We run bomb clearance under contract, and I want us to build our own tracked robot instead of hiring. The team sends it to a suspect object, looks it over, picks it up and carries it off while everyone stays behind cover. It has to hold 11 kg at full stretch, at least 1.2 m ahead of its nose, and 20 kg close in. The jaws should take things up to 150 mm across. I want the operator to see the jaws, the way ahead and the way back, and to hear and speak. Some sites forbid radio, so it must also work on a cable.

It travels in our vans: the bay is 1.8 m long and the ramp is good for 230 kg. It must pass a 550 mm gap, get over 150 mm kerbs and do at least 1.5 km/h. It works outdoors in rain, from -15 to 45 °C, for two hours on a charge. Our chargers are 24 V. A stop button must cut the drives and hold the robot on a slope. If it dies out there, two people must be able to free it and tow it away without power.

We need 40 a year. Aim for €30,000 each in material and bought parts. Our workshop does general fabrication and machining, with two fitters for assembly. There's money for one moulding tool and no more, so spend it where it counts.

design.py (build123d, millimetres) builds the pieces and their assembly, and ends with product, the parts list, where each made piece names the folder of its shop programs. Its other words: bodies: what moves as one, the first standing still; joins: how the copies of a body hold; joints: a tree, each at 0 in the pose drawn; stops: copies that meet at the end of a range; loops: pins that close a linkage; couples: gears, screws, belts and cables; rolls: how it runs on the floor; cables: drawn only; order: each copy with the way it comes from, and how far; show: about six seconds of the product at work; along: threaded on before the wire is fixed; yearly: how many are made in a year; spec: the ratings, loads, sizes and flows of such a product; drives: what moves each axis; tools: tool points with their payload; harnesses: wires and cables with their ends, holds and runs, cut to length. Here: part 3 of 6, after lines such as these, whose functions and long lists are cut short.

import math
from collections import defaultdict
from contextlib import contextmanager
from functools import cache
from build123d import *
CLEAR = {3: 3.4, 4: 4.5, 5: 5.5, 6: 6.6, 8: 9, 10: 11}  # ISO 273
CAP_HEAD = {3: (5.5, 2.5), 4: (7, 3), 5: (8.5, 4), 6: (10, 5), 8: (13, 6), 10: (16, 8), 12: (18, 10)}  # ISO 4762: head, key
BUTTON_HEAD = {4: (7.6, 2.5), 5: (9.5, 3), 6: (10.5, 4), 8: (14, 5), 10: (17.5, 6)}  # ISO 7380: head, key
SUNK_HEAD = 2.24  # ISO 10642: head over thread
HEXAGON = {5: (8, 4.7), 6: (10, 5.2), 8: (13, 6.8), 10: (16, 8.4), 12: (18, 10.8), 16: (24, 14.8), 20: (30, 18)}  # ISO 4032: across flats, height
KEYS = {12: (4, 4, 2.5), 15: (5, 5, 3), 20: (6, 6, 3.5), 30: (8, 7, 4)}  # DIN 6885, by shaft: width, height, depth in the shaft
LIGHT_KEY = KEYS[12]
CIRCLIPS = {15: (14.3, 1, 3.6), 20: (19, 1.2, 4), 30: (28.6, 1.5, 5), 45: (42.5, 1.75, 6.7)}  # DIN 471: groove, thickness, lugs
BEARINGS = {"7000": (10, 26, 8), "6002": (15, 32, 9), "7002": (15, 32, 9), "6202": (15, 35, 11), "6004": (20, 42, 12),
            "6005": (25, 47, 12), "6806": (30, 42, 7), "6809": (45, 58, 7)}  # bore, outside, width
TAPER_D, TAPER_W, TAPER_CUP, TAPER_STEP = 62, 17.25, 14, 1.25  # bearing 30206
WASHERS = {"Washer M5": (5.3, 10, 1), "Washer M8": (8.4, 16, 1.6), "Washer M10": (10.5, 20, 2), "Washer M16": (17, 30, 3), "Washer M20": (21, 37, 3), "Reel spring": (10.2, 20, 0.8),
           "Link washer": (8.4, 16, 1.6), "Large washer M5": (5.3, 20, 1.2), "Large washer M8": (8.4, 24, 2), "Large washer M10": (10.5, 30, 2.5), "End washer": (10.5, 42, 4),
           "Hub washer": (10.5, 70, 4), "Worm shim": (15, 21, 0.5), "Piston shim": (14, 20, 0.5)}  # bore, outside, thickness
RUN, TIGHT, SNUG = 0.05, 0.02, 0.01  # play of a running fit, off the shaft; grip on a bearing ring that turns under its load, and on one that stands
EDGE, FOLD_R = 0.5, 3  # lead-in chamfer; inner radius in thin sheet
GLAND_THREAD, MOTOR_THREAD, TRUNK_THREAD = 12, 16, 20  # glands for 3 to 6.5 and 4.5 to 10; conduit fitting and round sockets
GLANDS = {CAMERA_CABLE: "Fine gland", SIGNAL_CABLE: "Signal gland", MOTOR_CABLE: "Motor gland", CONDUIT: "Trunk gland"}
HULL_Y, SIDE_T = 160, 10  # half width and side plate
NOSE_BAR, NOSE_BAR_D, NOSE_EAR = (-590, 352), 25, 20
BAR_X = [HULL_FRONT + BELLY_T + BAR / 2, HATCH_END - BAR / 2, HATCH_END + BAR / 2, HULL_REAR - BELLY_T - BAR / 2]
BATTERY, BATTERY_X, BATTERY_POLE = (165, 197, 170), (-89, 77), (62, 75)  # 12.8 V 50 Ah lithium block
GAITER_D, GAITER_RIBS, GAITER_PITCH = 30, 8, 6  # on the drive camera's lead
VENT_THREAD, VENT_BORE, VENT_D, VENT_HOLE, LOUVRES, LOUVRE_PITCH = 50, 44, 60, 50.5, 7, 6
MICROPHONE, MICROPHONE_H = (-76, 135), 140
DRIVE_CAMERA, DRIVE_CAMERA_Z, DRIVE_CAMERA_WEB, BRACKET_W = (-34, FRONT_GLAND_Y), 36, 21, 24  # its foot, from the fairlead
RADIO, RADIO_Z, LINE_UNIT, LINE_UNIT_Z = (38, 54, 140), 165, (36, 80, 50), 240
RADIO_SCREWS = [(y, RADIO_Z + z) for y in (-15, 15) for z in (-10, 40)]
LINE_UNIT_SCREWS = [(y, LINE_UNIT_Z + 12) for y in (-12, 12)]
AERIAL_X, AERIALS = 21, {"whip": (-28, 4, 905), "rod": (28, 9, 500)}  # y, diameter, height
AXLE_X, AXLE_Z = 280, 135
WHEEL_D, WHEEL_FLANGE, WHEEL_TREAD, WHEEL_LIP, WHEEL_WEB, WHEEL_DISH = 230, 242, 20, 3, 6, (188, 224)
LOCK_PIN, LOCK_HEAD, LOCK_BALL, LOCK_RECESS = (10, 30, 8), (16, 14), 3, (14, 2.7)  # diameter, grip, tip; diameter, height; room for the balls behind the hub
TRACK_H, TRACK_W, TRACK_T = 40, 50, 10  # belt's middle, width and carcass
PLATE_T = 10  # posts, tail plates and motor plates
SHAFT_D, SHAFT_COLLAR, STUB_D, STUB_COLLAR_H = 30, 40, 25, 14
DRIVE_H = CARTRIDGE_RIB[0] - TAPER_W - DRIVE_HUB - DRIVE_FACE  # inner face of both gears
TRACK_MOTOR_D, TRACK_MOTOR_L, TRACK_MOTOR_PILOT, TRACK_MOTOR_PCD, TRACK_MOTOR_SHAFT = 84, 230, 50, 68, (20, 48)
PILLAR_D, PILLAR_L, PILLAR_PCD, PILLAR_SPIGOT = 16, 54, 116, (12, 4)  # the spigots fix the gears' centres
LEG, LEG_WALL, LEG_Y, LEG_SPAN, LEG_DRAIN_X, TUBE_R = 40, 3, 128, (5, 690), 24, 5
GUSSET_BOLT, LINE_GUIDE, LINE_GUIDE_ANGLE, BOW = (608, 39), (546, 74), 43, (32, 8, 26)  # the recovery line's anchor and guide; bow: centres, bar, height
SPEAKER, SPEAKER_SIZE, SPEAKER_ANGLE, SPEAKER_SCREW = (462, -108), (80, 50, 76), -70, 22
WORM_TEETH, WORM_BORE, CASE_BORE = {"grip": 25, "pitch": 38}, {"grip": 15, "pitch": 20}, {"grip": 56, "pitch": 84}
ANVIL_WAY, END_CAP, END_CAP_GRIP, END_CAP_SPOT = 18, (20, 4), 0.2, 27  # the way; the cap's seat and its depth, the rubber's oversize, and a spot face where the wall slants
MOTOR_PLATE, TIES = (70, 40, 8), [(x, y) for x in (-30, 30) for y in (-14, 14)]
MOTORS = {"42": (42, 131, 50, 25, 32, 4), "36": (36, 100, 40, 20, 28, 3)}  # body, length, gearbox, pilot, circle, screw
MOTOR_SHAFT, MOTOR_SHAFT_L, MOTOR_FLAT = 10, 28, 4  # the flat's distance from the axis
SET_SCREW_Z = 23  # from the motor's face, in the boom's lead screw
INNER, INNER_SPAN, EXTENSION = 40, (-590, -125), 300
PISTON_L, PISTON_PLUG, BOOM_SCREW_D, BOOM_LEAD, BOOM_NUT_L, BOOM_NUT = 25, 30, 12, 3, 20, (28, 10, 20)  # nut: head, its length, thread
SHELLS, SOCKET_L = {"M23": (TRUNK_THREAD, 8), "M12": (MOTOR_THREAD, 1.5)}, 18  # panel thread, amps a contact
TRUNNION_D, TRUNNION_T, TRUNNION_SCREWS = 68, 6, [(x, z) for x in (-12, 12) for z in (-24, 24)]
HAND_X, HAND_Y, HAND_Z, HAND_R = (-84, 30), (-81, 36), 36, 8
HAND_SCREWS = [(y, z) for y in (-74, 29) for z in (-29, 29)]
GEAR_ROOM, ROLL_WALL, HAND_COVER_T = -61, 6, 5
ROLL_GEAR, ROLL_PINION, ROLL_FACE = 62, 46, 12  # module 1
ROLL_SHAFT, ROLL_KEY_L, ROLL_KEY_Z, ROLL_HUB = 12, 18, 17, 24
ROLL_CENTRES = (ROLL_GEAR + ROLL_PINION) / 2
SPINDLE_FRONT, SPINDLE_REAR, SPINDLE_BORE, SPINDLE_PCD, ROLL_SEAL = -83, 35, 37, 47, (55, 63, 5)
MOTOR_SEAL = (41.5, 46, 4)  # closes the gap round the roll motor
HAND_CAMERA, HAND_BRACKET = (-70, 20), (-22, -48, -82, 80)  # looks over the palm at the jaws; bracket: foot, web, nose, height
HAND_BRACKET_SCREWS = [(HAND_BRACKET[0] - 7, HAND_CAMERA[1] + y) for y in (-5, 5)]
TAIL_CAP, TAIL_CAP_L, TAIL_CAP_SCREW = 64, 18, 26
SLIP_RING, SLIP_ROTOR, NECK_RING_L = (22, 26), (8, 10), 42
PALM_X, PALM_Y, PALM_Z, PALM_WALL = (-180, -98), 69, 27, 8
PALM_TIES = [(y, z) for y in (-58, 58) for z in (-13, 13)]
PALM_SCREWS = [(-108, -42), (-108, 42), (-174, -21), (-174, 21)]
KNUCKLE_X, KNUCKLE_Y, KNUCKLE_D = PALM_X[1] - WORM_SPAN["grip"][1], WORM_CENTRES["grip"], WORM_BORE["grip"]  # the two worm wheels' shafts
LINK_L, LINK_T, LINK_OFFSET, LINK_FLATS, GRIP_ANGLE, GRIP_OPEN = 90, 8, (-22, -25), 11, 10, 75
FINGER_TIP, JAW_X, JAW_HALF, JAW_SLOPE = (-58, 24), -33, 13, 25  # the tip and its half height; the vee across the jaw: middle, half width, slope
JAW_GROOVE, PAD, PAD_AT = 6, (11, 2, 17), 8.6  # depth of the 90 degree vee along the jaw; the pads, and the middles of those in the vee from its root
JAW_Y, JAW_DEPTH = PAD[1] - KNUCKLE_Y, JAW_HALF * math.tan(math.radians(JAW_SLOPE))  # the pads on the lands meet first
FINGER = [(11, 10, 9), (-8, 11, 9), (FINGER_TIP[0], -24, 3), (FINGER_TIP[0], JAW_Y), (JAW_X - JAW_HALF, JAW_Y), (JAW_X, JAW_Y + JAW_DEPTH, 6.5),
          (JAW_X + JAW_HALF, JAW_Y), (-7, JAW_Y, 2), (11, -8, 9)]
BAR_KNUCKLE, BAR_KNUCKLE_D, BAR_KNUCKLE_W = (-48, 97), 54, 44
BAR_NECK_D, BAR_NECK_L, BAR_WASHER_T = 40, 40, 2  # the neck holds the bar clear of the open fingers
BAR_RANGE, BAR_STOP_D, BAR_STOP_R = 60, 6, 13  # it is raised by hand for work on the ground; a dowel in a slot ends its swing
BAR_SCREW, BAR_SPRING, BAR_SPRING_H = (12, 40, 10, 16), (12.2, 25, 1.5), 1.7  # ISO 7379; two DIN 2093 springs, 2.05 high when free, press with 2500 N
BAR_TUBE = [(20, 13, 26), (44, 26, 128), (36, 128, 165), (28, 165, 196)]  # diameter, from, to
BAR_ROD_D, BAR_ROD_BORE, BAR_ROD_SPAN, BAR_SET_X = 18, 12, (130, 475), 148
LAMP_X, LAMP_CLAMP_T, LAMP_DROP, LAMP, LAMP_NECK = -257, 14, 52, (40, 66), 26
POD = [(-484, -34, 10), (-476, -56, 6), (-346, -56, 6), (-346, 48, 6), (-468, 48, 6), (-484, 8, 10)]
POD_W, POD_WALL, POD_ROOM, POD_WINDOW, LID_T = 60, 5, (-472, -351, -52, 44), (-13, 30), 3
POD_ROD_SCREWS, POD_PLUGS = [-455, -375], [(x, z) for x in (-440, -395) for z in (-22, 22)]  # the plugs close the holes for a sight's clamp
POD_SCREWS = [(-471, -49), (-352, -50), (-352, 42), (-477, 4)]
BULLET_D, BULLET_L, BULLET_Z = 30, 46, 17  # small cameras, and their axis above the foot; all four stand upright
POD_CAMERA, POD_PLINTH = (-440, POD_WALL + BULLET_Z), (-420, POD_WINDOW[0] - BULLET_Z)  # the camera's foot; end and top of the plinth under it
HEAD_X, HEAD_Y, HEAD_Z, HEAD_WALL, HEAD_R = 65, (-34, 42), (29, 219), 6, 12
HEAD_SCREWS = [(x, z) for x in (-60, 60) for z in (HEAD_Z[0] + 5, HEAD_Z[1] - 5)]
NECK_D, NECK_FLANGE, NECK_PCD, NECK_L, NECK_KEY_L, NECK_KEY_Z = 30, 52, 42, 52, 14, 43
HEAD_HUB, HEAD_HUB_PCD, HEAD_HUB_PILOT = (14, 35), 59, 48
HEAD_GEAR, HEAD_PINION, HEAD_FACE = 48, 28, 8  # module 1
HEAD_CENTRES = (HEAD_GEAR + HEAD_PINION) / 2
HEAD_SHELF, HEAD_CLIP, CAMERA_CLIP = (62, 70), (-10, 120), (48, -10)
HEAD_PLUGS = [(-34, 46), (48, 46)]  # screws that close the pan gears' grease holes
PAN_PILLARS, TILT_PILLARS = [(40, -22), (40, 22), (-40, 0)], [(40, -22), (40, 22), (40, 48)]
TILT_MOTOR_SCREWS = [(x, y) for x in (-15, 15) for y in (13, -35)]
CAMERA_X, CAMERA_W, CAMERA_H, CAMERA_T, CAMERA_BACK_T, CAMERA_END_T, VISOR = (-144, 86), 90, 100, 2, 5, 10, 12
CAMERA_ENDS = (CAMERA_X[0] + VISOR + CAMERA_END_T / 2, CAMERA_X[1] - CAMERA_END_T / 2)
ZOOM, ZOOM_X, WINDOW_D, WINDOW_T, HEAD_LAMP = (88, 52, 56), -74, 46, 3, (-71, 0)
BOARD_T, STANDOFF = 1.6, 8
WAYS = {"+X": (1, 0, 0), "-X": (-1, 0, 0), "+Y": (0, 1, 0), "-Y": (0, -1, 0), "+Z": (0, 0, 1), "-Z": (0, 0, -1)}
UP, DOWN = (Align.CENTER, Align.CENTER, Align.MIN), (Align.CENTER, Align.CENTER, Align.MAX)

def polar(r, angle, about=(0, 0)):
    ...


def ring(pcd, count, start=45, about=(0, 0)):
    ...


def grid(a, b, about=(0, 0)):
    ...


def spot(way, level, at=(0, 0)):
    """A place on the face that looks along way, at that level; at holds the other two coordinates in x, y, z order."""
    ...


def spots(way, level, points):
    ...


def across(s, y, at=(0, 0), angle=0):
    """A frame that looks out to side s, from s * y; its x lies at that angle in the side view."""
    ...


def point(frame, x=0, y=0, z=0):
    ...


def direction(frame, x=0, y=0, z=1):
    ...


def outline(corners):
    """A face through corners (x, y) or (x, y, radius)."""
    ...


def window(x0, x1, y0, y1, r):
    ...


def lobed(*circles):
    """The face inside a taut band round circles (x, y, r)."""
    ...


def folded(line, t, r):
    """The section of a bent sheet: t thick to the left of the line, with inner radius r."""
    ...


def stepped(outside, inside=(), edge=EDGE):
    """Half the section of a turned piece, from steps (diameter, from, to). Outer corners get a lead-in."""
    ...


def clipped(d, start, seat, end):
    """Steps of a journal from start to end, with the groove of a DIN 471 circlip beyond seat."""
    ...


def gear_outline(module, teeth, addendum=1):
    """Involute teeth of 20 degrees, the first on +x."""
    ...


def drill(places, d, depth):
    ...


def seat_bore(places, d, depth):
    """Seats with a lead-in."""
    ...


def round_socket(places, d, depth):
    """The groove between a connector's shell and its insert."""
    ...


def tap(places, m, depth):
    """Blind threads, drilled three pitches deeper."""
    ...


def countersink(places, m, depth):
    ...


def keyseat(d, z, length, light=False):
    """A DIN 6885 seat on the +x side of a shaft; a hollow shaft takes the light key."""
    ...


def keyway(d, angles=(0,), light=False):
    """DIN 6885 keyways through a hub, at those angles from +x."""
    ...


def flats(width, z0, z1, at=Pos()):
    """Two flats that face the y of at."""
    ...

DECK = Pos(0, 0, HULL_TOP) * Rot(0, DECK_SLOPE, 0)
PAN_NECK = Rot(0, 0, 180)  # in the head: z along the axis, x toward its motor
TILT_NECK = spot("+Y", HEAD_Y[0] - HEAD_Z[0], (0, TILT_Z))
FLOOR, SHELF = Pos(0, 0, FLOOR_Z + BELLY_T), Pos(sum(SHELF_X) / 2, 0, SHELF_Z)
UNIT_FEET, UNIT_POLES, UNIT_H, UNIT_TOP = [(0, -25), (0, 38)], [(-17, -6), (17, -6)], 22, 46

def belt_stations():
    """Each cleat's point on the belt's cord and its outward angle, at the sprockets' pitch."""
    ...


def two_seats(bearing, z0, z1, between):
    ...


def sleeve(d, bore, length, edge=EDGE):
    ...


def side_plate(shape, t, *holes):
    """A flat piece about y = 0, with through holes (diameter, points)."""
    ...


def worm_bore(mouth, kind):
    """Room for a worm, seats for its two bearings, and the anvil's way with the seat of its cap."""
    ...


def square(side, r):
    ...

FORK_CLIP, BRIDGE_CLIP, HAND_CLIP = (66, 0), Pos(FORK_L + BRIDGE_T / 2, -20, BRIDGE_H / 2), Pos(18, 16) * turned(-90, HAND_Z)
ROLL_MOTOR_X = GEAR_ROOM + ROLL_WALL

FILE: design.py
ROLL_SET_X = SPINDLE_FRONT + ROLL_FACE + 4


def make_roll_housing():
    front, rear = HAND_X
    _, seat, width = BEARINGS["6809"]
    d, *_, pilot, pcd, m = MOTORS["42"]
    with BuildPart() as housing:
        extrude(Plane.YZ.offset(front) * window(*HAND_Y, -HAND_Z, HAND_Z, HAND_R), rear - front)
        extrude(Plane.YZ.offset(front) * lobed((0, 0, 33.5), (-ROLL_CENTRES, 0, 25)), GEAR_ROOM - front, mode=Mode.SUBTRACT)
        drill([spot("+X", rear)], seat - 5, rear - front)
        seat_bore([spot("+X", rear), spot("-X", GEAR_ROOM)], seat - SNUG, width)
        drill([spot("+X", rear, (-ROLL_CENTRES, 0))], d + 1, rear - ROLL_MOTOR_X)
        drill([spot("+X", rear, (-ROLL_CENTRES, 0))], *MOTOR_SEAL[1:])
        tap(spots("+Z", HAND_Z, HAND_BRACKET_SCREWS), 4, 8.5)
        tap([HAND_CLIP], 5, 8.5)
        drill([spot("-X", GEAR_ROOM, (-ROLL_CENTRES, 0))], pilot, ROLL_WALL)
        countersink(spots("-X", GEAR_ROOM, ring(pcd, 4, 45, (-ROLL_CENTRES, 0))), m, ROLL_WALL)
        tap(spots("-X", front, HAND_SCREWS) + spots("+X", rear, grid(2 * TAIL_CAP_SCREW, 2 * TAIL_CAP_SCREW)), 4, 9)
        for way, y in zip(("-Y", "+Y"), HAND_Y):
            drill([spot(way, y)], 20, 2.5)
            tap(spots(way, y, TRUNNION_SCREWS), 5, 12)
        drill([spot("+Z", HAND_Z, (ROLL_SET_X, -ROLL_CENTRES))], 6, 14)  # plugged; a hexagon key reaches the pinion's set screw here
    return housing.part


HAND_BRACKET_LINE = [(HAND_BRACKET[2], HAND_BRACKET[3] - LID_T), (HAND_BRACKET[1], HAND_BRACKET[3] - LID_T), (HAND_BRACKET[1], HAND_Z), (HAND_BRACKET[0], HAND_Z)]


def make_hand_bracket():
    """About the camera's middle plane."""
    with BuildPart() as bracket:
        extrude(Plane.XZ * folded(HAND_BRACKET_LINE, LID_T, FOLD_R), BRACKET_W / 2, both=True)
        drill([Pos(HAND_CAMERA[0], 0, HAND_BRACKET[3])], CLEAR[6], LID_T)
        drill([Pos(x, y - HAND_CAMERA[1], HAND_Z + LID_T) for x, y in HAND_BRACKET_SCREWS], CLEAR[4], LID_T)
    return bracket.part


def make_roll_cover():
    with BuildPart() as cover:
        extrude(Plane.YZ * window(*HAND_Y, -HAND_Z, HAND_Z, HAND_R), -HAND_COVER_T)
        seat_bore([spot("-X", -HAND_COVER_T)], ROLL_SEAL[1], HAND_COVER_T)
        countersink(spots("-X", -HAND_COVER_T, HAND_SCREWS), 4, HAND_COVER_T)
    return cover.part


def make_roll_spindle():
    """z runs as the hand's x."""
    teeth_end = SPINDLE_FRONT + ROLL_FACE
    with BuildPart() as spindle:
        revolve(stepped([(49, teeth_end - 1, GEAR_ROOM), *clipped(45, GEAR_ROOM, HAND_X[1], SPINDLE_REAR)]))
        extrude(gear_outline(1, ROLL_GEAR).moved(Pos(0, 0, SPINDLE_FRONT)), ROLL_FACE)
        Hole(SPINDLE_BORE / 2)
        tap(spots("-Z", SPINDLE_FRONT, ring(SPINDLE_PCD, 4, 0)), 4, 7)
    return spindle.part


def make_roll_pinion():
    with BuildPart() as gear:
        extrude(gear_outline(1, ROLL_PINION), ROLL_FACE)
        Cylinder(ROLL_HUB / 2, ROLL_FACE + 8, align=UP)
        Hole(ROLL_SHAFT / 2)
        keyway(ROLL_SHAFT)
        drill([spot("-X", -ROLL_HUB / 2, (0, ROLL_FACE + 4))], 4, 8)
    return gear.part


def make_tail_cap():
    with BuildPart() as cap:
        extrude(square(TAIL_CAP, 6), TAIL_CAP_L)
        drill([spot("-Z", 0)], 57, 9)
        Hole(SLIP_RING[0] / 2)
        drill(spots("+Z", TAIL_CAP_L, grid(2 * TAIL_CAP_SCREW, 2 * TAIL_CAP_SCREW)), CLEAR[4], TAIL_CAP_L)
    return cap.part


def make_spindle_plug():
    return sleeve(SPINDLE_BORE - RUN, SLIP_ROTOR[0], 6)


# ---- Gripper

PALM_BUSH = (21, 10, 27, 3)
IDLE_PIVOTS = [(KNUCKLE_X + LINK_OFFSET[0], s * (KNUCKLE_Y + LINK_OFFSET[1])) for s in (-1, 1)]
KNUCKLES = [(KNUCKLE_X, s * KNUCKLE_Y) for s in (-1, 1)]
PALM_ROOM = PALM_Z - PALM_WALL
GRIP_MOTOR_X = PALM_X[1] + MOTOR_PLATE[2]


def make_gripper_back():
    d, *_, pilot, pcd, m = MOTORS["36"]
    with BuildPart() as back:
        extrude(Plane.YZ.offset(PALM_X[1]) * window(-PALM_Y, PALM_Y, -PALM_Z - 2, PALM_Z + 2, 4), MOTOR_PLATE[2])
        with Locations(spot("+X", GRIP_MOTOR_X)):
            Cylinder(ROLL_SEAL[0] / 2, SPINDLE_FRONT - GRIP_MOTOR_X, align=UP)
        drill([spot("+X", SPINDLE_FRONT)], d + 1, SPINDLE_FRONT - GRIP_MOTOR_X)
        drill([spot("-X", PALM_X[1])], pilot, MOTOR_PLATE[2])
        countersink(spots("-X", PALM_X[1], ring(pcd, 4)), m, MOTOR_PLATE[2])
        countersink(spots("-X", PALM_X[1], ring(SPINDLE_PCD, 4, 0)), 4, SPINDLE_FRONT - PALM_X[1])
        drill(spots("-X", PALM_X[1], PALM_TIES), 5, MOTOR_PLATE[2])
    return back.part


def make_gripper_body():
    with BuildPart() as body:
        extrude(Plane.XY.offset(-PALM_Z) * window(*PALM_X, -PALM_Y, PALM_Y, 4), PALM_Z + PALM_ROOM)
        drill(spots("+Z", PALM_ROOM, KNUCKLES), CASE_BORE["grip"], 2 * PALM_ROOM)
        drill(spots("-Z", -PALM_Z, KNUCKLES), PALM_BUSH[0], PALM_WALL)
        worm_bore(spot("+X", PALM_X[1]), "grip")
        drill(spots("+X", PALM_X[1], PALM_TIES), CLEAR[5], PALM_X[1] - PALM_X[0])
        tap(spots("+Z", PALM_ROOM, PALM_SCREWS), 4, 10)
        tap(spots("-Z", -PALM_Z, IDLE_PIVOTS), 6, 13)
        drill(spots("+Z", PALM_ROOM, IDLE_PIVOTS), 7, 4)
    return body.part


def make_gripper_lid():
    with BuildPart() as lid:
        extrude(window(*PALM_X, -PALM_Y, PALM_Y, 4), -PALM_WALL)
        drill(spots("+Z", 0, KNUCKLES), PALM_BUSH[0], PALM_WALL)
        drill(spots("+Z", 0, IDLE_PIVOTS), 6, PALM_WALL)
        countersink(spots("+Z", 0, PALM_SCREWS), 4, PALM_WALL)
    return lid.part


LINK_Z = PALM_Z + WASHERS["Link washer"][2] + 0.2


def make_finger_shaft():
    end = LINK_Z + LINK_T - 0.3
    with BuildPart() as shaft:
        revolve(stepped([(KNUCKLE_D - RUN, -end, end)]))
        flats(LINK_FLATS - 0.1, LINK_Z, end)
        flats(LINK_FLATS - 0.1, -end, -LINK_Z)
        extrude(keyseat(KNUCKLE_D, 0, 25), 5, mode=Mode.SUBTRACT)
        tap([spot("+Z", end), spot("-Z", -end)], 5, 12)
    return shaft.part


def make_drive_link():
    with BuildPart() as link:
        extrude(lobed((0, 0, 13), (-LINK_L, 0, 10)), LINK_T / 2, both=True)
        with BuildSketch():
            Circle(KNUCKLE_D / 2 + 0.05)
            Rectangle(2 * KNUCKLE_D, LINK_FLATS, mode=Mode.INTERSECT)
        extrude(amount=LINK_T, both=True, mode=Mode.SUBTRACT)
        drill([Pos(-LINK_L, 0, LINK_T / 2)], 8, LINK_T)
    return link.part


def make_idle_link():
    with BuildPart() as link:
        extrude(lobed((0, 0, 9), (-LINK_L, 0, 9)), LINK_T / 2, both=True)
        drill(spots("+Z", LINK_T / 2, [(0, 0), (-LINK_L, 0)]), 8, LINK_T)
    return link.part


def make_finger():
    """Rubber on the four lands holds a flat side, with 350 N at a friction of 0.7; crossed vees hold a bar by its shape."""
    tip, half = FINGER_TIP
    with BuildPart() as finger:
        extrude(outline(FINGER), PALM_Z, both=True)
        for s in (-1, 1):
            extrude(Plane.XZ * outline([(JAW_X - JAW_HALF - 2, s * PALM_Z), (tip, s * half), (tip, s * PALM_Z)]), 50, both=True, mode=Mode.SUBTRACT)
        extrude(Plane.YZ * outline([(JAW_Y, -JAW_GROOVE), (JAW_Y + JAW_GROOVE, 0), (JAW_Y, JAW_GROOVE)]), tip, mode=Mode.SUBTRACT)
        tap(spots("+Z", PALM_Z, [(0, 0), LINK_OFFSET]) + spots("-Z", -PALM_Z, [(0, 0), LINK_OFFSET]), 6, 13)
    return finger.part


def make_finger_pad():
    length, t, height = PAD
    return side_plate(window(-length / 2, length / 2, -height / 2, height / 2, 2), t)


# ---- Camera bar

BAR_FOOT = -BAR_KNUCKLE_W / 2 - BAR_NECK_L  # the fork's face, along the knuckle
BAR_SPRING_Z = BAR_FOOT + BAR_SCREW[1] + 0.2 - BAR_SPRING_H  # where the springs' rims meet

def make_bar_knuckle():
    half, foot, seat = BAR_KNUCKLE_W / 2, BAR_FOOT + BAR_WASHER_T, BAR_SPRING_Z - BAR_SPRING_H
    with BuildPart() as knuckle:
        revolve(stepped([(BAR_NECK_D, foot, -half), (BAR_KNUCKLE_D, -half, half)], [(BAR_SCREW[0], foot, half)]))
        seat_bore([Pos(0, 0, half)], BAR_SPRING[1] + 0.5, half - seat)
        with Locations((-BAR_TUBE[1][1], 0, 0)):
            Box(10, BAR_KNUCKLE_D, BAR_KNUCKLE_W, align=(Align.MAX, Align.CENTER, Align.CENTER), mode=Mode.SUBTRACT)
        drill([spot("-X", -BAR_TUBE[1][1])], BAR_TUBE[0][0], BAR_TUBE[1][1])
        with BuildSketch(Plane.XY.offset(foot)):
            SlotArc(Edge.make_three_point_arc(*[polar(BAR_STOP_R, BAR_RANGE * k / 2) for k in range(3)]), BAR_STOP_D + 0.1)
        extrude(amount=7, mode=Mode.SUBTRACT)
    return knuckle.part


def make_knuckle_washer():
    """Runs dry: it holds 11 N m, against the bar's own 4."""
    with BuildPart() as washer:
        Cylinder(BAR_NECK_D / 2, BAR_WASHER_T, align=UP)
        Hole(BAR_SCREW[0] / 2 + 0.15)
        drill([Pos(BAR_STOP_R, 0, BAR_WASHER_T)], BAR_STOP_D + 0.3, BAR_WASHER_T)
    return washer.part


def make_bar_tube():
    with BuildPart() as tube:
        revolve(stepped([(BAR_TUBE[0][0] + 3 * TIGHT, *BAR_TUBE[0][1:]), *BAR_TUBE[1:]], [(0, BAR_TUBE[0][1], BAR_ROD_SPAN[0] - 60), (BAR_ROD_D + 0.1, BAR_ROD_SPAN[0] - 60, BAR_TUBE[-1][2])]))
        drill([spot("-Y", -BAR_TUBE[2][0] / 2, (0, BAR_SET_X))], 6, 12)
    return tube.part


def make_bar_rod():
    with BuildPart() as rod:
        with Locations((0, 0, BAR_ROD_SPAN[0])):
            Cylinder(BAR_ROD_D / 2, BAR_ROD_SPAN[1] - BAR_ROD_SPAN[0], align=UP)
        drill([spot("+Z", BAR_ROD_SPAN[1])], BAR_ROD_BORE, BAR_ROD_SPAN[1])
        drill(spots("+X", BAR_ROD_D / 2, [(0, -x) for x in POD_ROD_SCREWS]), CLEAR[5], BAR_ROD_D)
    return rod.part


def make_lamp_clamp():
    with BuildPart() as clamp:
        extrude(Plane.YZ * window(-18, 18, -LAMP_DROP - LAMP_NECK / 2 - 4, 19, 8), LAMP_CLAMP_T / 2, both=True)
        drill([spot("+X", LAMP_CLAMP_T / 2)], BAR_ROD_D + 0.1, LAMP_CLAMP_T)
        drill([spot("+Z", 19)], 6, 12)
        drill([spot("+X", LAMP_CLAMP_T / 2, (0, -LAMP_DROP))], LAMP_NECK + 0.1, LAMP_CLAMP_T)
        drill([spot("-Z", -LAMP_DROP - LAMP_NECK / 2 - 4)], 4, 8)
    return clamp.part


POD_GLAND = (POD_W / 2, -20)


def make_camera_pod():
    """Its floor lies against the rod at y = 0."""
    z, d = POD_WINDOW
    front = spot("-X", POD[0][0], (POD_CAMERA[1], z))
    with BuildPart() as pod:
        extrude(Plane.XZ * outline(POD), -POD_W)
        extrude(Plane.XZ.offset(-POD_WALL) * outline([(POD_ROOM[0], POD_PLINTH[1], 11), (*POD_PLINTH, 4), (POD_PLINTH[0], POD_ROOM[2], 12), (POD_ROOM[1], POD_ROOM[2], 16),
                                                      (POD_ROOM[1], POD_ROOM[3], 16), (POD_ROOM[0] + 10, POD_ROOM[3], 12), (POD_ROOM[0], 10, 12)]), -POD_W, mode=Mode.SUBTRACT)
        drill([front], d - 6, 16)
        drill([front], d + 0.4, WINDOW_T + 1)
        drill(spots("-Y", 0, [(x, 0) for x in POD_ROD_SCREWS]), 5, POD_WALL)
        drill(spots("-Y", 0, POD_PLUGS), 5, POD_WALL)
        drill([spot("-Z", POD[1][1], POD_CAMERA)], CLEAR[6], POD_PLINTH[1] - POD[1][1])
        drill([spot("+X", POD[2][0], POD_GLAND)], GLAND_THREAD, 10)
        tap(spots("+Y", POD_W, POD_SCREWS), 4, 10)
    return pod.part


def make_pod_lid():
    return side_plate(outline(POD), LID_T, (CLEAR[4], POD_SCREWS))


# ---- Head

def make_head_spindle():
    with BuildPart() as spindle:
        revolve(stepped([(NECK_FLANGE, 0, 10), (33.5, 10, HEAD_HUB[0]), *clipped(NECK_D, HEAD_HUB[0], NECK_L, NECK_L + 4)], [(SLIP_RING[0], 0, NECK_L + 4)]))
        extrude(keyseat(NECK_D, NECK_KEY_Z, NECK_KEY_L, light=True), 5, mode=Mode.SUBTRACT)
        drill(spots("-Z", 0, ring(NECK_PCD, 4)), 4, 10)
    return spindle.part


def make_head_hub():
    wall = HEAD_Z[0]
    with BuildPart() as hub:
        revolve(stepped([(50, HEAD_HUB[0], wall - 5), (68, wall - 5, wall), (HEAD_HUB_PILOT - RUN, wall, HEAD_HUB[1])], two_seats("6806", *HEAD_HUB, 39)))
        drill(spots("+Z", wall, ring(HEAD_HUB_PCD, 4)), CLEAR[4], 5)
    return hub.part


def make_head_gear():
    with BuildPart() as gear:
        extrude(gear_outline(1, HEAD_GEAR), HEAD_FACE)
        Cylinder(21, 8, align=DOWN)
        Cylinder(16.75, 9, align=DOWN)
        Hole(NECK_D / 2)
        keyway(NECK_D, light=True)
        drill([spot("+X", 21, (0, -4))], 4, 8)
    return gear.part


def make_head_pinion():
    with BuildPart() as gear:
        extrude(gear_outline(1, HEAD_PINION), HEAD_FACE)
        Cylinder(10, HEAD_FACE + 8, align=UP)
        Hole(MOTOR_SHAFT / 2)
        drill([spot("+X", 10, (0, HEAD_FACE + 4))], 4, 8)
    return gear.part


def make_head_housing():
    z0, z1 = HEAD_Z
    with BuildPart() as housing:
        extrude(Plane.XZ.offset(-HEAD_Y[0]) * window(-HEAD_X, HEAD_X, z0, z1, 5), HEAD_Y[0] - HEAD_Y[1])
        extrude(Plane.XZ.offset(-HEAD_Y[0] - HEAD_WALL) * window(5 - HEAD_X, HEAD_X - 5, z0 + HEAD_WALL, z1 - 5, HEAD_R), -100, mode=Mode.SUBTRACT)
        for neck, pillars in ((PAN_NECK, PAN_PILLARS), (TILT_NECK, TILT_PILLARS)):
            seat_bore([neck * spot("-Z", z0)], HEAD_HUB_PILOT, HEAD_WALL)
            drill([neck * p for p in spots("-Z", z0, ring(HEAD_HUB_PCD, 4))], 4, HEAD_WALL)
            countersink([neck * p for p in spots("-Z", z0, pillars)], 4, HEAD_WALL)
        tap(spots("+Y", HEAD_Y[1], HEAD_SCREWS), 4, 10)
        drill(spots("-Y", HEAD_Y[0], [HEAD_CLIP, *HEAD_PLUGS]), 5, HEAD_WALL)
    return housing.part


def make_head_pillar():
    return sleeve(9, CLEAR[4], HEAD_SHELF[0] - HEAD_Z[0] - HEAD_WALL)


def make_head_lid():
    return side_plate(window(-HEAD_X, HEAD_X, *HEAD_Z, 5), LID_T, (CLEAR[4], HEAD_SCREWS))


def make_pan_shelf():
    t = HEAD_SHELF[1] - HEAD_SHELF[0]
    *_, pilot, pcd, m = MOTORS["36"]
    with BuildPart() as shelf:
        extrude(outline([(57, -27, 6), (57, 27, 6), (25, 27, 10), (-48, 8, 7), (-48, -8, 7), (25, -27, 10)]), t)
        drill([spot("-Z", 0)], SLIP_ROTOR[0], t)
        drill([spot("-Z", 0, (HEAD_CENTRES, 0))], pilot, t)
        countersink(spots("-Z", 0, ring(pcd, 4, 45, (HEAD_CENTRES, 0))), m, t)
        drill(spots("-Z", 0, PAN_PILLARS), 4, t)
    return shelf.part


def make_tilt_shelf():
    t = HEAD_SHELF[1] - HEAD_SHELF[0]
    with BuildPart() as shelf:
        extrude(window(HEAD_CENTRES - 21, HEAD_CENTRES + 21, -28, 54, 10), t)
        drill([spot("-Z", 0, (HEAD_CENTRES, 0))], MOTORS["36"][3], t)
        countersink(spots("-Z", 0, [(HEAD_CENTRES + x, -y) for x, y in TILT_MOTOR_SCREWS]), 4, t)
        drill(spots("-Z", 0, TILT_PILLARS), 4, t)
    return shelf.part


CAMERA_ROOM = CAMERA_H / 2 - CAMERA_T
CAMERA_BACK_SCREWS = [(x, z) for x in CAMERA_ENDS for z in (-36, 36)]
CAMERA_COVER_Y = (-25, -70)
ZOOM_SCREWS = grid(50, 36, (ZOOM_X, 0))


def make_camera_back():
    return side_plate(window(*CAMERA_X, 0.4 - CAMERA_ROOM, CAMERA_ROOM - 0.4, 1), CAMERA_BACK_T, (SLIP_RING[0], [(0, 0)]), (5, [CAMERA_CLIP]),
                      (CLEAR[4], ring(NECK_PCD, 4) + CAMERA_BACK_SCREWS + ZOOM_SCREWS))


def camera_end(glazed):
    with BuildPart() as end:
        y0, y1 = CAMERA_T - CAMERA_W, -CAMERA_BACK_T
        extrude(Plane.YZ * outline([(y0, -CAMERA_ROOM, 4), (y1, -CAMERA_ROOM), (y1, CAMERA_ROOM), (y0, CAMERA_ROOM, 4)]), CAMERA_END_T / 2, both=True)
        tap(spots("+Y", y1, [(0, z) for _, z in CAMERA_BACK_SCREWS[:2]]), 4, 9)
        for way, z in (("+Z", CAMERA_ROOM), ("-Z", -CAMERA_ROOM)):
            tap(spots(way, z, [(0, y) for y in CAMERA_COVER_Y]), 4, 10)
        if glazed:
            lens = spot("-X", -CAMERA_END_T / 2, (y1 - ZOOM[1] / 2, 0))
            drill([lens], WINDOW_D - 10, CAMERA_END_T)
            drill([lens], WINDOW_D + 0.4, WINDOW_T + 1)
            drill([spot("-X", -CAMERA_END_T / 2, HEAD_LAMP)], LAMP_NECK + 0.1, CAMERA_END_T)
            drill([spot("-Y", y0)], 4, 8)
    return end.part


def make_camera_front():
    return camera_end(True)


def make_camera_rear():
    return camera_end(False)


COVER_LINE = [(0, CAMERA_H / 2), (-CAMERA_W, CAMERA_H / 2), (-CAMERA_W, -CAMERA_H / 2), (0, -CAMERA_H / 2)]


def make_camera_cover():
    with BuildPart() as cover:
        extrude(Plane.YZ.offset(CAMERA_X[0]) * folded(COVER_LINE, CAMERA_T, FOLD_R), CAMERA_X[1] - CAMERA_X[0])
        drill(spots("+Z", CAMERA_H / 2, [(x, y) for x in CAMERA_ENDS for y in CAMERA_COVER_Y]), 5.5, CAMERA_H)
    return cover.part



def socket(key, top, depth):
    with BuildSketch(Plane.XY.offset(top - depth)) as hexagon:
        RegularPolygon(key / 2, 6, major_radius=False)
    return hexagon.sketch


def make_cap_screw(m, length):
    head, key = CAP_HEAD[m]
    with BuildPart() as screw:
        revolve(stepped([(m, -length, 0), (head, 0, m)], edge=0))
        chamfer(screw.edges().filter_by(GeomType.CIRCLE).sort_by(Axis.Z)[-1], m / 10)
        extrude(socket(key, m, 0.55 * m), m, mode=Mode.SUBTRACT)
    return screw.part


def make_button_screw(m, length):
    head, key = BUTTON_HEAD[m]
    h = 0.55 * m
    with BuildPart() as screw:
        revolve(Plane.XZ * outline([(0, -length), (m / 2, -length), (m / 2, 0), (head / 2, 0), (head / 2, 0.15 * h), (0.42 * head, 0.6 * h), (0.62 * key, h), (0, h)]))
        extrude(socket(key, h, 0.7 * h), h, mode=Mode.SUBTRACT)
    return screw.part


def make_sunk_screw(m, length):
    r = SUNK_HEAD * m / 2
    with BuildPart() as screw:
        revolve(Plane.XZ * outline([(0, -length), (m / 2, -length), (m / 2, m / 2 - r), (r, 0), (0, 0)]))
        extrude(socket(0.62 * m, 0, 0.45 * m), m, mode=Mode.SUBTRACT)
    return screw.part


def make_set_screw(m, length):
    with BuildPart() as screw:
        revolve(stepped([(m, -length, 0)]))
        extrude(socket(m / 2, 0, 2), 2, mode=Mode.SUBTRACT)
    return screw.part


def make_threaded_rod(m, length):
    with BuildPart() as rod:
        revolve(stepped([(m, -length, 0)]))
    return rod.part


def make_shoulder_screw(d, length, m, thread):
    """Its shoulder stands on z = 0."""
    head, key = CAP_HEAD[d]
    top = length + 0.2 + 0.7 * d
    with BuildPart() as screw:
        revolve(stepped([(m, -thread, 0), (d - 0.03, 0, length + 0.2), (head, length + 0.2, top)], edge=0.3))
        extrude(socket(key - 2, top, 3), 3, mode=Mode.SUBTRACT)
    return screw.part


def make_hex_bolt(m, length):
    with BuildPart() as bolt:
        Cylinder(m / 2, length, align=DOWN)
        extrude(socket(HEXAGON[m][0], 0, 0), 0.65 * m)
    return bolt.part


def make_nut(m, locking=False, thin=False):
    flat, h = HEXAGON[m][0], m / 2 if thin else HEXAGON[m][1]
    with BuildPart() as nut:
        extrude(socket(flat, 0, 0), h)
        if locking:
            Cylinder(0.44 * flat, h + 0.3 * m, align=UP)
        Hole(m / 2)
    return nut.part


def make_ring(bore, d, t):
    with BuildPart() as part:
        Cylinder(d / 2, t, align=UP)
        Hole(bore / 2)
    return part.part


def make_disc_spring():
    """As fitted, with its rim on z = 0."""
    bore, d, t = BAR_SPRING
    with BuildPart() as spring:
        revolve(Plane.XZ * outline([(d / 2, 0), (d / 2, t), (bore / 2, BAR_SPRING_H), (bore / 2, BAR_SPRING_H - t)]))
    return spring.part


def make_disc(d, t):
    with BuildPart() as part:
        Cylinder(d / 2, t, align=UP)
    return part.part


def make_dowel(d, length):
    with BuildPart() as pin:
        revolve(stepped([(d, 0, length)], edge=1))
    return pin.part


def make_lock_pin():
    """Its head stands on z = 0; the button lets the two balls sink in."""
    (d, grip, tip), (head, h) = LOCK_PIN, LOCK_HEAD
    with BuildPart() as pin:
        revolve(stepped([(d - RUN, -grip - tip, 0), (head, 0, 3), (head - 4, 3, h - 4), (head, h - 4, h), (d - 3, h, h + 3)]))
        with Locations(*[(0, s * (d / 2 - LOCK_BALL / 4), -grip - LOCK_BALL / 2) for s in (-1, 1)]):
            Sphere(LOCK_BALL / 2)
    return pin.part


def make_key(d, length, light=False):
    """Lies in its seat on the +x side of a shaft along z."""
    with BuildPart() as key:
        extrude(keyseat(d, 0, length, light), (LIGHT_KEY if light else KEYS[d])[1])
    return key.part


def make_circlip(d):
    groove, t, lug = CIRCLIPS[d]
    with BuildPart() as clip:
        with BuildSketch():
            Circle(groove / 2 + 0.6 * lug)
            with Locations((0, -groove / 2 - 0.3 * lug)):
                Rectangle(2.6 * lug, 1.1 * lug)
                Rectangle(0.8 * lug, 3 * lug, mode=Mode.SUBTRACT)
            Circle(groove / 2, mode=Mode.SUBTRACT)
        extrude(amount=t)
    return clip.part


def make_bearing_ring(size, inner):
    bore, d, w = BEARINGS[size]
    split = bore + 0.32 * (d - bore)
    return sleeve(split, bore, w, 0.3) if inner else sleeve(d, split + 0.1, w, 0.3)


def make_taper_ring(inner):
    """30206: the cup's back lies on z = 0."""
    race = lambda z: 24.7 + z * math.tan(math.radians(14))
    cone = [(SHAFT_D / 2, TAPER_STEP), (race(TAPER_STEP) - 0.04, TAPER_STEP), (race(15) - 0.04, 15), (22, 15), (22, TAPER_W), (SHAFT_D / 2, TAPER_W)]
    cup = [(race(0), 0), (TAPER_D / 2, 0), (TAPER_D / 2, TAPER_CUP), (race(TAPER_CUP), TAPER_CUP)]
    with BuildPart() as part:
        revolve(Plane.XZ * outline(cone if inner else cup))
    return part.part


def make_bush(bore, d, length, flange, t):
    """Its flange stands on z = 0."""
    with BuildPart() as bush:
        revolve(stepped([(d, t - length, 0), (flange, 0, t)], [(bore, t - length, t)], 0.3))
    return bush.part


def make_lip_seal(shaft, d, w):
    a, b = shaft / 2, d / 2
    with BuildPart() as seal:
        revolve(Plane.XZ * outline([(b, 0), (b, w), (a + 0.6, w), (a, 1.5), (a + 1.2, 1), (a + 1.8, w - 1.2), (b - 1.2, w - 1.2), (b - 1.2, 0)]))
    return seal.part


def make_end_cap():
    """A steel cup in rubber; its closed face lies on z = 0."""
    d, w = END_CAP
    with BuildPart() as cap:
        revolve(stepped([(d + END_CAP_GRIP, -w, 0)], [(d - 3, -w, -1.5), (0, -1.5, 0)]))
    return cap.part


def make_o_ring(bore, cord):
    with BuildPart() as part:
        Torus((bore + cord) / 2, cord / 2)
    return part.part


def make_gland(m, cable):
    with BuildPart() as gland:
        revolve(stepped([(m, -8, 5.5), (m + 5, 5.5, 0.75 * m + 13)], edge=1.2))
        extrude(socket(m + 3, 0, 0), 3.5)
        Hole(cable / 2)
    return gland.part


def clip_centre(d):
    """From a P-clip's screw to the middle of its loop."""
    return -d / 2 - 8, 0, d / 2 + 2


def make_p_clip(d):
    x, _, z = clip_centre(d)
    with BuildPart() as clip:
        with BuildSketch(Plane.XZ):
            with Locations((x, 0)):
                Rectangle(6 - x, 2, align=Align.MIN)
            with Locations((x, z)):
                Circle(z)
                Circle(d / 2, mode=Mode.SUBTRACT)
        extrude(amount=6, both=True)
        Hole(2.65)
    return clip.part


def make_standoff():
    with BuildPart() as standoff:
        extrude(socket(5.5, 0, 0), STANDOFF)
        Cylinder(1.5, 6, align=DOWN)
        drill([Pos(0, 0, STANDOFF)], 3, 6)
    return standoff.part


def make_tube_plug():
    with BuildPart() as plug:
        extrude(square(LEG, TUBE_R), 3)
        extrude(square(LEG - 2 * LEG_WALL, 2), -12)
        extrude(square(LEG - 2 * LEG_WALL - 4, 2), -12, mode=Mode.SUBTRACT)
    return plug.part


def make_rod_plug():
    with BuildPart() as plug:
        revolve(stepped([(BAR_ROD_BORE + 2 * TIGHT, -10, 0), (BAR_ROD_D, 0, 3)], [(8, -10, 0), (0, 0, 3)]))
    return plug.part


def make_eye_bolt():
    with BuildPart() as bolt:
        revolve(stepped([(8, -13, 0), (20, 0, 6)]))
        with Locations(spot("-Y", 0, (0, 20))):
            Torus(14, 4)
    return bolt.part


def make_line_guide():
    centres, d, h = BOW
    leg = h - centres / 2
    with BuildPart() as bow:
        with BuildSketch(Plane.XY.offset(leg)):
            with Locations((centres / 2, 0)):
                Circle(d / 2)
        revolve(axis=Axis((0, 0, leg), (0, -1, 0)), revolution_arc=180)
        with Locations(*ring(centres, 2, 0)):
            Cylinder(d / 2, leg, align=UP)
        drill(spots("-Z", 0, ring(centres, 2, 0)), 4, 9.5)
    return bow.part


def make_star_knob():
    with BuildPart() as knob:
        Cylinder(11, 10, align=UP)
        with BuildSketch(Plane.XY.offset(10)) as star:
            Circle(22)
            with PolarLocations(26, 5):
                Circle(9, mode=Mode.SUBTRACT)
            fillet(star.vertices(), 2)
        extrude(amount=12)
        drill([spot("-Z", 0)], 10, 17)
        drill([spot("-Z", 0)], 11, 2)
    return knob.part


def make_track_motor():
    """Reducer, motor, and brake with encoder, behind the face at z = 0."""
    d = TRACK_MOTOR_D
    with BuildPart() as motor:
        revolve(stepped([(d - 14, -TRACK_MOTOR_L, -192), (d, -192, -66), (d - 3, -66, -62), (d, -62, 0), (TRACK_MOTOR_PILOT - RUN, 0, 4)]))
        drill([Pos(0, 0, 4)], TRACK_MOTOR_SHAFT[0] + 0.1, 34)
        drill(spots("+Z", 0, ring(TRACK_MOTOR_PCD, 4)), 6, 14)
    return motor.part


PINION_Z = DRIVE_H + SIDE_T + PILLAR_L + PLATE_T  # from the track motor's face
PINION_KEY_Z = PINION_Z + 16


def make_track_motor_shaft():
    d, length = TRACK_MOTOR_SHAFT
    with BuildPart() as shaft:
        revolve(stepped([(d, -30, 5), (d + 5, 5, PINION_Z), (d, PINION_Z, length)]))
        extrude(keyseat(d, PINION_KEY_Z, 25), 6, mode=Mode.SUBTRACT)
    return shaft.part


TILT_SOCKET, ZOOM_SOCKET = spot("-X", -20, (-28, -20)), spot("+X", ZOOM_X + ZOOM[0] / 2, (-40, 0))


def wafer(at, series="PH"):
    """The mouth of a six-way JST socket: PH for 2 A, XH for 3."""
    with Locations(at):
        Box(*{"PH": (14, 5, 5), "XH": (17.5, 6, 5.5)}[series], align=DOWN, mode=Mode.SUBTRACT)


def make_motor(size, series=None):
    d, length, gearbox, pilot, pcd, m = MOTORS[size]
    with BuildPart() as motor:
        revolve(stepped([(d - 4, -length, 14 - length), (d - 0.5, 14 - length, -gearbox), (d, -gearbox, 0), (pilot - RUN, 0, 2.5)], edge=0.7))
        drill([Pos(0, 0, 2.5)], MOTOR_SHAFT + 0.1, 22.5)
        drill(spots("+Z", 0, ring(pcd, 4)), m, 10)
        if series:
            wafer(spot("-Z", -length), series)
    return motor.part


def make_tilt_motor():
    with BuildPart() as motor:
        extrude(window(-20, 20, -40, 18, 3), -33)
        with Locations(spot("-Y", -40, (0, -16.5))):
            Cylinder(15.5, 56, align=UP)
        Cylinder((MOTORS["36"][3] - RUN) / 2, 2.5, align=UP)
        drill([Pos(0, 0, 2.5)], MOTOR_SHAFT + 0.1, 22.5)
        drill(spots("+Z", 0, TILT_MOTOR_SCREWS), 4, 10)
        wafer(TILT_SOCKET)
    return motor.part


def make_motor_shaft():
    with BuildPart() as shaft:
        revolve(stepped([(MOTOR_SHAFT, -20, MOTOR_SHAFT_L)]))
        with Locations((MOTOR_FLAT, 0, 6)):
            Box(5, MOTOR_SHAFT, MOTOR_SHAFT_L, align=(Align.MIN, Align.CENTER, Align.MIN), mode=Mode.SUBTRACT)
    return shaft.part


def make_roll_motor_shaft():
    with BuildPart() as shaft:
        revolve(stepped([(MOTOR_SHAFT, -20, 3), (ROLL_SHAFT, 3, MOTOR_SHAFT_L)]))
        extrude(keyseat(ROLL_SHAFT, ROLL_KEY_Z, ROLL_KEY_L), 4, mode=Mode.SUBTRACT)
    return shaft.part


def make_boom_nut():
    head, length, thread = BOOM_NUT
    with BuildPart() as nut:
        revolve(stepped([(head, -length, 0), (thread, 0, BOOM_NUT_L)], [(BOOM_SCREW_D + 0.1, -length, BOOM_NUT_L)]))
    return nut.part


def make_boom_screw():
    """Along z from the motor's face."""
    t, w = MOTOR_PLATE[2], BEARINGS["6002"][2]
    with BuildPart() as screw:
        revolve(stepped([(15, 4, t - 1.1), (CIRCLIPS[15][0], t - 1.1, t), (15, t, t + w), (20, t + w, 31), (BOOM_SCREW_D, 31, EXTENSION + 100)],
                        [(MOTOR_SHAFT, 4, MOTOR_SHAFT_L + 0.5), (0, MOTOR_SHAFT_L + 0.5, EXTENSION + 100)]))
        drill([spot("+X", 10, (0, SET_SCREW_Z))], 5, 8)
    return screw.part


def make_slip_ring(length):
    with BuildPart() as stator:
        Cylinder(SLIP_RING[0] / 2 - RUN, length, align=DOWN)
        drill([Pos()], SLIP_ROTOR[0], 20)
    return stator.part


def make_slip_rotor():
    with BuildPart() as rotor:
        revolve(stepped([(SLIP_ROTOR[0] - 2 * RUN, -20, SLIP_ROTOR[1])]))
    return rotor.part


BATTERY_POLES = [(BATTERY_POLE[0], s * BATTERY_POLE[1]) for s in (-1, 1)]
POLE_Z = BATTERY[2] + 2


def make_battery():
    x, y, h = BATTERY
    with BuildPart() as battery:
        extrude(window(-x / 2, x / 2, -y / 2, y / 2, 6), h)
        with Locations(*spots("+Z", h, BATTERY_POLES)):
            Cylinder(8, POLE_Z - h, align=UP)
        drill(spots("+Z", POLE_Z, BATTERY_POLES), 6, 14)
        extrude(Plane.XY.offset(h) * window(-40, 40, -50, 50, 8), -30, mode=Mode.SUBTRACT)
        with Locations((0, 0, h)):
            Box(20, 100, 8, align=DOWN)  # the handle
    return battery.part


POLE_FUSE_OUT, POLE_FUSE_H, POLE_WELL = (0, -46), 8, (18, 13)


def make_pole_fuse():
    """Stands on the plus pole, whose screw lies in its well."""
    d, h = POLE_WELL
    with BuildPart() as fuse:
        extrude(window(-12, 12, POLE_FUSE_OUT[1] - 9, 12, 5), POLE_FUSE_H)
        extrude(window(-12, 12, -34, 12, 5), h)
        drill([Pos(0, 0, h)], d, h - 2)
        Hole(CLEAR[6] / 2)
        drill([Pos(*POLE_FUSE_OUT, POLE_FUSE_H)], 6, POLE_FUSE_H)
    return fuse.part


def make_pole_cap():
    with BuildPart() as cap:
        revolve(stepped([(POLE_WELL[0] + 0.4, -5, 0), (POLE_WELL[0] + 6, 0, 3)]))
    return cap.part


def make_power_unit():
    """A contactor or fuse box on a foot, with two M6 terminals beside its body."""
    with BuildPart() as unit:
        extrude(window(-15, 15, UNIT_FEET[0][1] - 7, UNIT_FEET[1][1] + 7, 5), 5)
        extrude(window(-28, 28, -17, 30, 4), UNIT_H)
        extrude(window(-28, 28, 7, 30, 4), UNIT_TOP)
        drill(spots("+Z", 5, UNIT_FEET), CLEAR[5], 5)
        drill(spots("+Z", UNIT_H, UNIT_POLES), 6, 12)
    return unit.part


def make_panel_socket(m, capped=False):
    """A sealed round socket; the panel's face lies on z = 0."""
    with BuildPart() as shell:
        revolve(stepped([(m, -8 - 2 * capped, 0), (m + 3, 0, SOCKET_L)]))
        extrude(socket(m + 5, 0, 0), 4)
        if not capped:
            round_socket([Pos(0, 0, SOCKET_L)], m, 12)
    return shell.part


def make_vent():
    """Its louvres shed the rain."""
    with BuildPart() as vent:
        revolve(stepped([(VENT_THREAD, -12, 0), (VENT_D, 0, 8)], [(VENT_BORE, -12, 8)]))
        for y in (LOUVRE_PITCH * (k - LOUVRES // 2) for k in range(LOUVRES)):
            with Locations(Pos(0, y, 4) * Rot(-45, 0, 0)):
                Box(math.sqrt(VENT_THREAD ** 2 - 4 * y * y), 8, 1)
    return vent.part


def make_vent_nut():
    with BuildPart() as nut:
        extrude(socket(VENT_THREAD + 5, 0, 0), 5)
        Hole(VENT_THREAD / 2)
    return nut.part


def make_gaiter():
    """Its cuff grips a gland's dome."""
    r, cuff = GAITER_D / 2, (GLAND_THREAD + 4) / 2
    ribs = [(r - 2.5 * (k % 2), 22 + k * GAITER_PITCH / 2) for k in range(2 * GAITER_RIBS + 1)]
    with BuildPart() as gaiter:
        revolve(Plane.XZ * outline([(cuff, 6), (r - 2.5, 6), (r - 2.5, 19), *ribs, *[(x - 1.5, z) for x, z in ribs[::-1]], (cuff, 20)]))
    return gaiter.part


def make_switch_head(mushroom):
    """The panel's face lies on z = 0."""
    with BuildPart() as head:
        revolve(stepped([(22, -14, 0), (29, 0, 10)] + [(18, 10, 18), (40, 18, 30)] * mushroom, edge=1.5 if mushroom else 1))
        if not mushroom:
            Box(2.5, 20, 32, align=UP)
    return head.part


def make_switch_block():
    with BuildPart() as block:
        Box(30, 40, 40, align=DOWN)
        drill([Pos()], 22, 14)
    return block.part


AERIAL_SOCKET, RADIO_SOCKET = spot("+Z", RADIO_Z + RADIO[2] / 2, (AERIAL_X, 0)), spot("-Z", RADIO_Z - RADIO[2] / 2, (AERIAL_X, 0))
LINE_SOCKET, TETHER_SOCKET = spots("+Z", LINE_UNIT_Z + LINE_UNIT[2] / 2, [(-LINE_UNIT[0] / 2, y) for y in (0, -26)])
SPEAKER_SOCKET = spot("+Y", SPEAKER_SIZE[2] / 2, (-10, 30))


def make_radio():
    """The modem's or the video transmitter's case, with its back on x = 0."""
    t, w, h = RADIO
    with BuildPart() as radio:
        extrude(Plane.YZ * window(-w / 2, w / 2, RADIO_Z - h / 2, RADIO_Z + h / 2, 6), t)
        with Locations(*[(t, y, RADIO_Z) for y in range(-15, 16, 10)]):
            Box(6, 5, h - 30, mode=Mode.SUBTRACT)  # cooling ribs
        drill(spots("-X", 0, RADIO_SCREWS), 5, 12)
        drill([AERIAL_SOCKET], 10, 12)
        round_socket([RADIO_SOCKET], 11, 9)
    return radio.part


def make_line_unit():
    """Takes the hand controller's cable, where radio is jammed or could set a device off. The cable's plug opens a contact, without which both transmitters have no supply."""
    t, w, h = LINE_UNIT
    with BuildPart() as unit:
        extrude(Plane.YZ * window(-w / 2, w / 2, LINE_UNIT_Z - h / 2, LINE_UNIT_Z + h / 2, 5), -t)
        with Locations(TETHER_SOCKET):
            Cylinder(8, 12, align=UP)
        round_socket([LINE_SOCKET, TETHER_SOCKET * Pos(0, 0, 12)], 11, 9)
        drill(spots("+X", 0, LINE_UNIT_SCREWS), 5, 12)
    return unit.part


def make_aerial(kind):
    _, d, h = AERIALS[kind]
    with BuildPart() as aerial:
        revolve(stepped([(10, -10, 0), (22, 0, 22), (14, 22, 52), (d, 52, h - 8), (d + 3, h - 8, h)]))
    return aerial.part


def make_microphone():
    with BuildPart() as microphone:
        revolve(stepped([(12, -8, 0), (18, 0, 10), (10, 10, MICROPHONE_H - 28), (14, MICROPHONE_H - 28, MICROPHONE_H)]))
    return microphone.part


def make_small_camera():
    """Looks along -x; its foot lies on z = 0."""
    with BuildPart() as camera:
        with Locations(spot("-X", 0, (0, BULLET_Z))):
            Cylinder(BULLET_D / 2, BULLET_L)
        chamfer(camera.edges().filter_by(GeomType.CIRCLE), 1.5)
        Box(20, 14, 6, align=UP)
        drill([spot("-X", -BULLET_L / 2, (0, BULLET_Z))], 20, 3)
        drill([spot("-Z", 0)], 6, 11)
    return camera.part


def make_zoom_camera():
    length, w, h = ZOOM
    with BuildPart() as camera:
        with Locations((ZOOM_X + 8, -w / 2, 0)):
            Box(length - 16, w, h)
        with Locations(spot("+X", ZOOM_X - length / 2, (-w / 2, 0))):
            Cylinder(21, 16, align=UP)
            Cylinder(17, 3, align=UP, mode=Mode.SUBTRACT)
        drill(spots("+Y", 0, ZOOM_SCREWS), 4, 8)
        wafer(ZOOM_SOCKET)
    return camera.part


def make_lamp(body, length):
    """Shines along +z through its neck, which stands on z = 0."""
    with BuildPart() as lamp:
        revolve(stepped([(body - 10, -length, 10 - length), (body, 10 - length, 0), (LAMP_NECK, 0, 14)], edge=1))
        drill([Pos(0, 0, 14)], 21, 2)
    return lamp.part


def make_speaker():
    """Its back lies on z = 0."""
    w, t, h = SPEAKER_SIZE
    with BuildPart() as speaker:
        extrude(window(-w / 2, w / 2, -h / 2, h / 2, 8), t)
        with Locations(*[(0, y, t) for y in range(-24, 25, 8)]):
            Box(w - 24, 3, 6, mode=Mode.SUBTRACT)  # grille
        drill(spots("-Z", 0, [(0, -SPEAKER_SCREW), (0, SPEAKER_SCREW)]), 6, 10)
        drill([SPEAKER_SOCKET], 7, 8)
    return speaker.part


# ---- Putting it together: each copy gets its place, the body that carries it, and its step in the order

PLACES, COPIES, HOLDS, LUGS = defaultdict(list), {}, {}, {}
JOINS, JOINTS, COUPLES, LOOPS, STOPS, DRIVES, STEPS = [], [], [], [], [], [], [[]]
SIDES = {"left": -1, "right": 1}


def place(piece, body, at):
    PLACES[piece].append(at)
    copy = f"{piece}-{len(PLACES[piece])}"
    COPIES[copy] = body, at
    return copy


def step(copies, frame, way, travel, **how):
    """The copies come in from way, as the frame sees it; the first of a group just lies there."""
    if STEPS[-1] and not {"path", "in_place"} & set(how):
        how |= {"from": direction(frame, *WAYS[way]), "travel": travel}
    STEPS[-1].append({"put": list(copies), **how})


def put(copy, way="+Z", travel=60, weld=(), press=(), glue=(), **how):
    step([copy], COPIES[copy][1], way, travel, **how)
    JOINS.extend([copy, other, kind] for kind, others in (("weld", weld), ("press", press), ("glue", glue)) for other in others)
    return copy


def fit(piece, body, frame, *way, **how):
    return put(place(piece, body, frame), *way, **how)


def fit_all(piece, body, frame, points, travel=60):
    """Copies that stand side by side on a face."""
    copies = [place(piece, body, frame * p) for p in points]
    step(copies, frame * points[0], "+Z", travel)
    return copies


def screws(kind, m, length, body, frame, points=(Pos(),)):
    """Threads without a locking nut are set with thread lock, which also seals those that pass through a wall; terminals stay dry."""
    return fit_all(f"{kind} screw M{m}x{length}", body, frame, points, length + 5)


def washed(kind, m, length, washer, body, at):
    """One screw on its washer."""
    fit(washer, body, at, "+Z", 10)
    return screws(kind, m, length, body, at * Pos(0, 0, WASHERS[washer][2]))[0]


@contextmanager
def group(name, frame, way="+Z", travel=60, **how):
    STEPS.append([])
    yield
    built = {"group": name, "steps": STEPS.pop()}
    STEPS[-1].append(built)
    step(["@" + name], frame, way, travel, **how)


def bearing(size, shaft, seat, at, way="+Z", travel=30):
    rings = [place(f"Bearing {size} {which} ring", COPIES[on][0], at) for which, on in (("inner", shaft), ("outer", seat))]
    step(rings, at, way, travel)
    JOINS.extend([[rings[0], shaft, "press"], [rings[1], seat, "press"]])


def motor(name, body, rotor, face, shaft):
    parts = [place(name, body, face), place(name + " shaft", rotor, shaft)]
    step(parts, face, "-Z", 100)
    hinge(rotor, body, shaft)
    return parts


def hinge(moves, on, frame, name=None, **more):
    JOINTS.append({"name": name or moves, "type": "hinge", "on": on, "moves": moves, "at": point(frame), "axis": direction(frame), **more})


def couple(follows, drive, ratio, *between, **more):
    COUPLES.append({"follows": follows, "drive": drive, "ratio": ratio, "between": list(between), **more})


def pinned(a, b, frame):
    LOOPS.append({"between": [a, b], "at": point(frame), "axis": direction(frame)})


def driven(joint, by, rated, peak, speed, **more):
    DRIVES.append({"joint": joint, "by": by, "rated": rated, "peak": peak, "speed": speed, **more})


def pivot(piece, body, frame, half, travel):
    """A pin that a screw and washer at each end keep in."""
    fit(piece, body, frame, "+Z", travel)
    for way, z in (("+Z", half), ("-Z", -half)):
        washed("Button", 8, 16, "Large washer M8", body, frame * spot(way, z))


def board(piece, body, frame, pitch):
    fit_all("Standoff", body, frame, spots("+Z", 0, grid(*pitch)), 20)
    fit(piece, body, frame * Pos(0, 0, STANDOFF), "+Z", 100)
    screws("Cap", 3, 6, body, frame, spots("+Z", STANDOFF + BOARD_T, grid(*pitch)))


def gland(name, cable, body, at):
    HOLDS[name + " gland"] = {"by": fit(GLANDS[cable], body, at, "+Z", 15), "at": point(at, z=7), "along": direction(at)}


def clip(name, bundle, body, at, screw=10):
    HOLDS[name + " clip"] = {"by": fit(f"Cable clip {bundle}", body, at, "+Z", 15), "at": point(at, *clip_centre(bundle)), "along": direction(at, 0, 1, 0)}
    washed("Button", 5, screw, "Washer M5", body, at * Pos(0, 0, 2))


def terminal(name, at, angle):
    """A screw for a booted ring lug, whose wire leaves at that angle."""
    screw = screws("Hexagon", 6, 10, "hull", at * Pos(0, 0, 0.8))[0]
    LUGS[name] = {"on": screw, "by": "ring M6", "at": point(at), "out": direction(at, *polar(1, angle), 0), "row": direction(at)}


def vent(at, wall, *way_out):
    fit("Vent", "hull", at)
    fit("Vent nut", "hull", at * spot("-Z", -wall), path=[direction(at, z=wall - 13), *way_out])

def build_hull():
    left = fit("Hull side left", "hull", Pos(0, -HULL_Y, 0))
    front = fit("Front belly", "hull", Pos(), "+Y", weld=[left])
    rear = fit("Rear belly", "hull", Pos(), "+Y", weld=[left, front])
    fit("Battery tray", "hull", FLOOR, weld=[front, rear])
    between = [fit("Board tray", "hull", SHELF, "+Y", weld=[left]), fit("Nose bar", "hull", across(1, 0, NOSE_BAR), weld=[left])]
    bars = [fit("Cross bar", "hull", DECK * Pos(x, 0), weld=[left]) for x in BAR_X]
    JOINS.extend([a, b, "weld"] for a, b in ((bars[0], front), bars[1:3], (bars[3], rear)))  # sealing seams
    return {-1: left, 1: fit("Hull side right", "hull", Pos(0, HULL_Y, 0), "+Y", weld=[front, rear, *between, *bars])}


def sprocket_angle(x):
    """Where one of the belt's lugs lies on the wheel at x."""
    return next(a for p, a in belt_stations() if abs(math.dist(p, (x, AXLE_Z)) - (WHEEL_D + TRACK_T) / 2) < 1e-6)
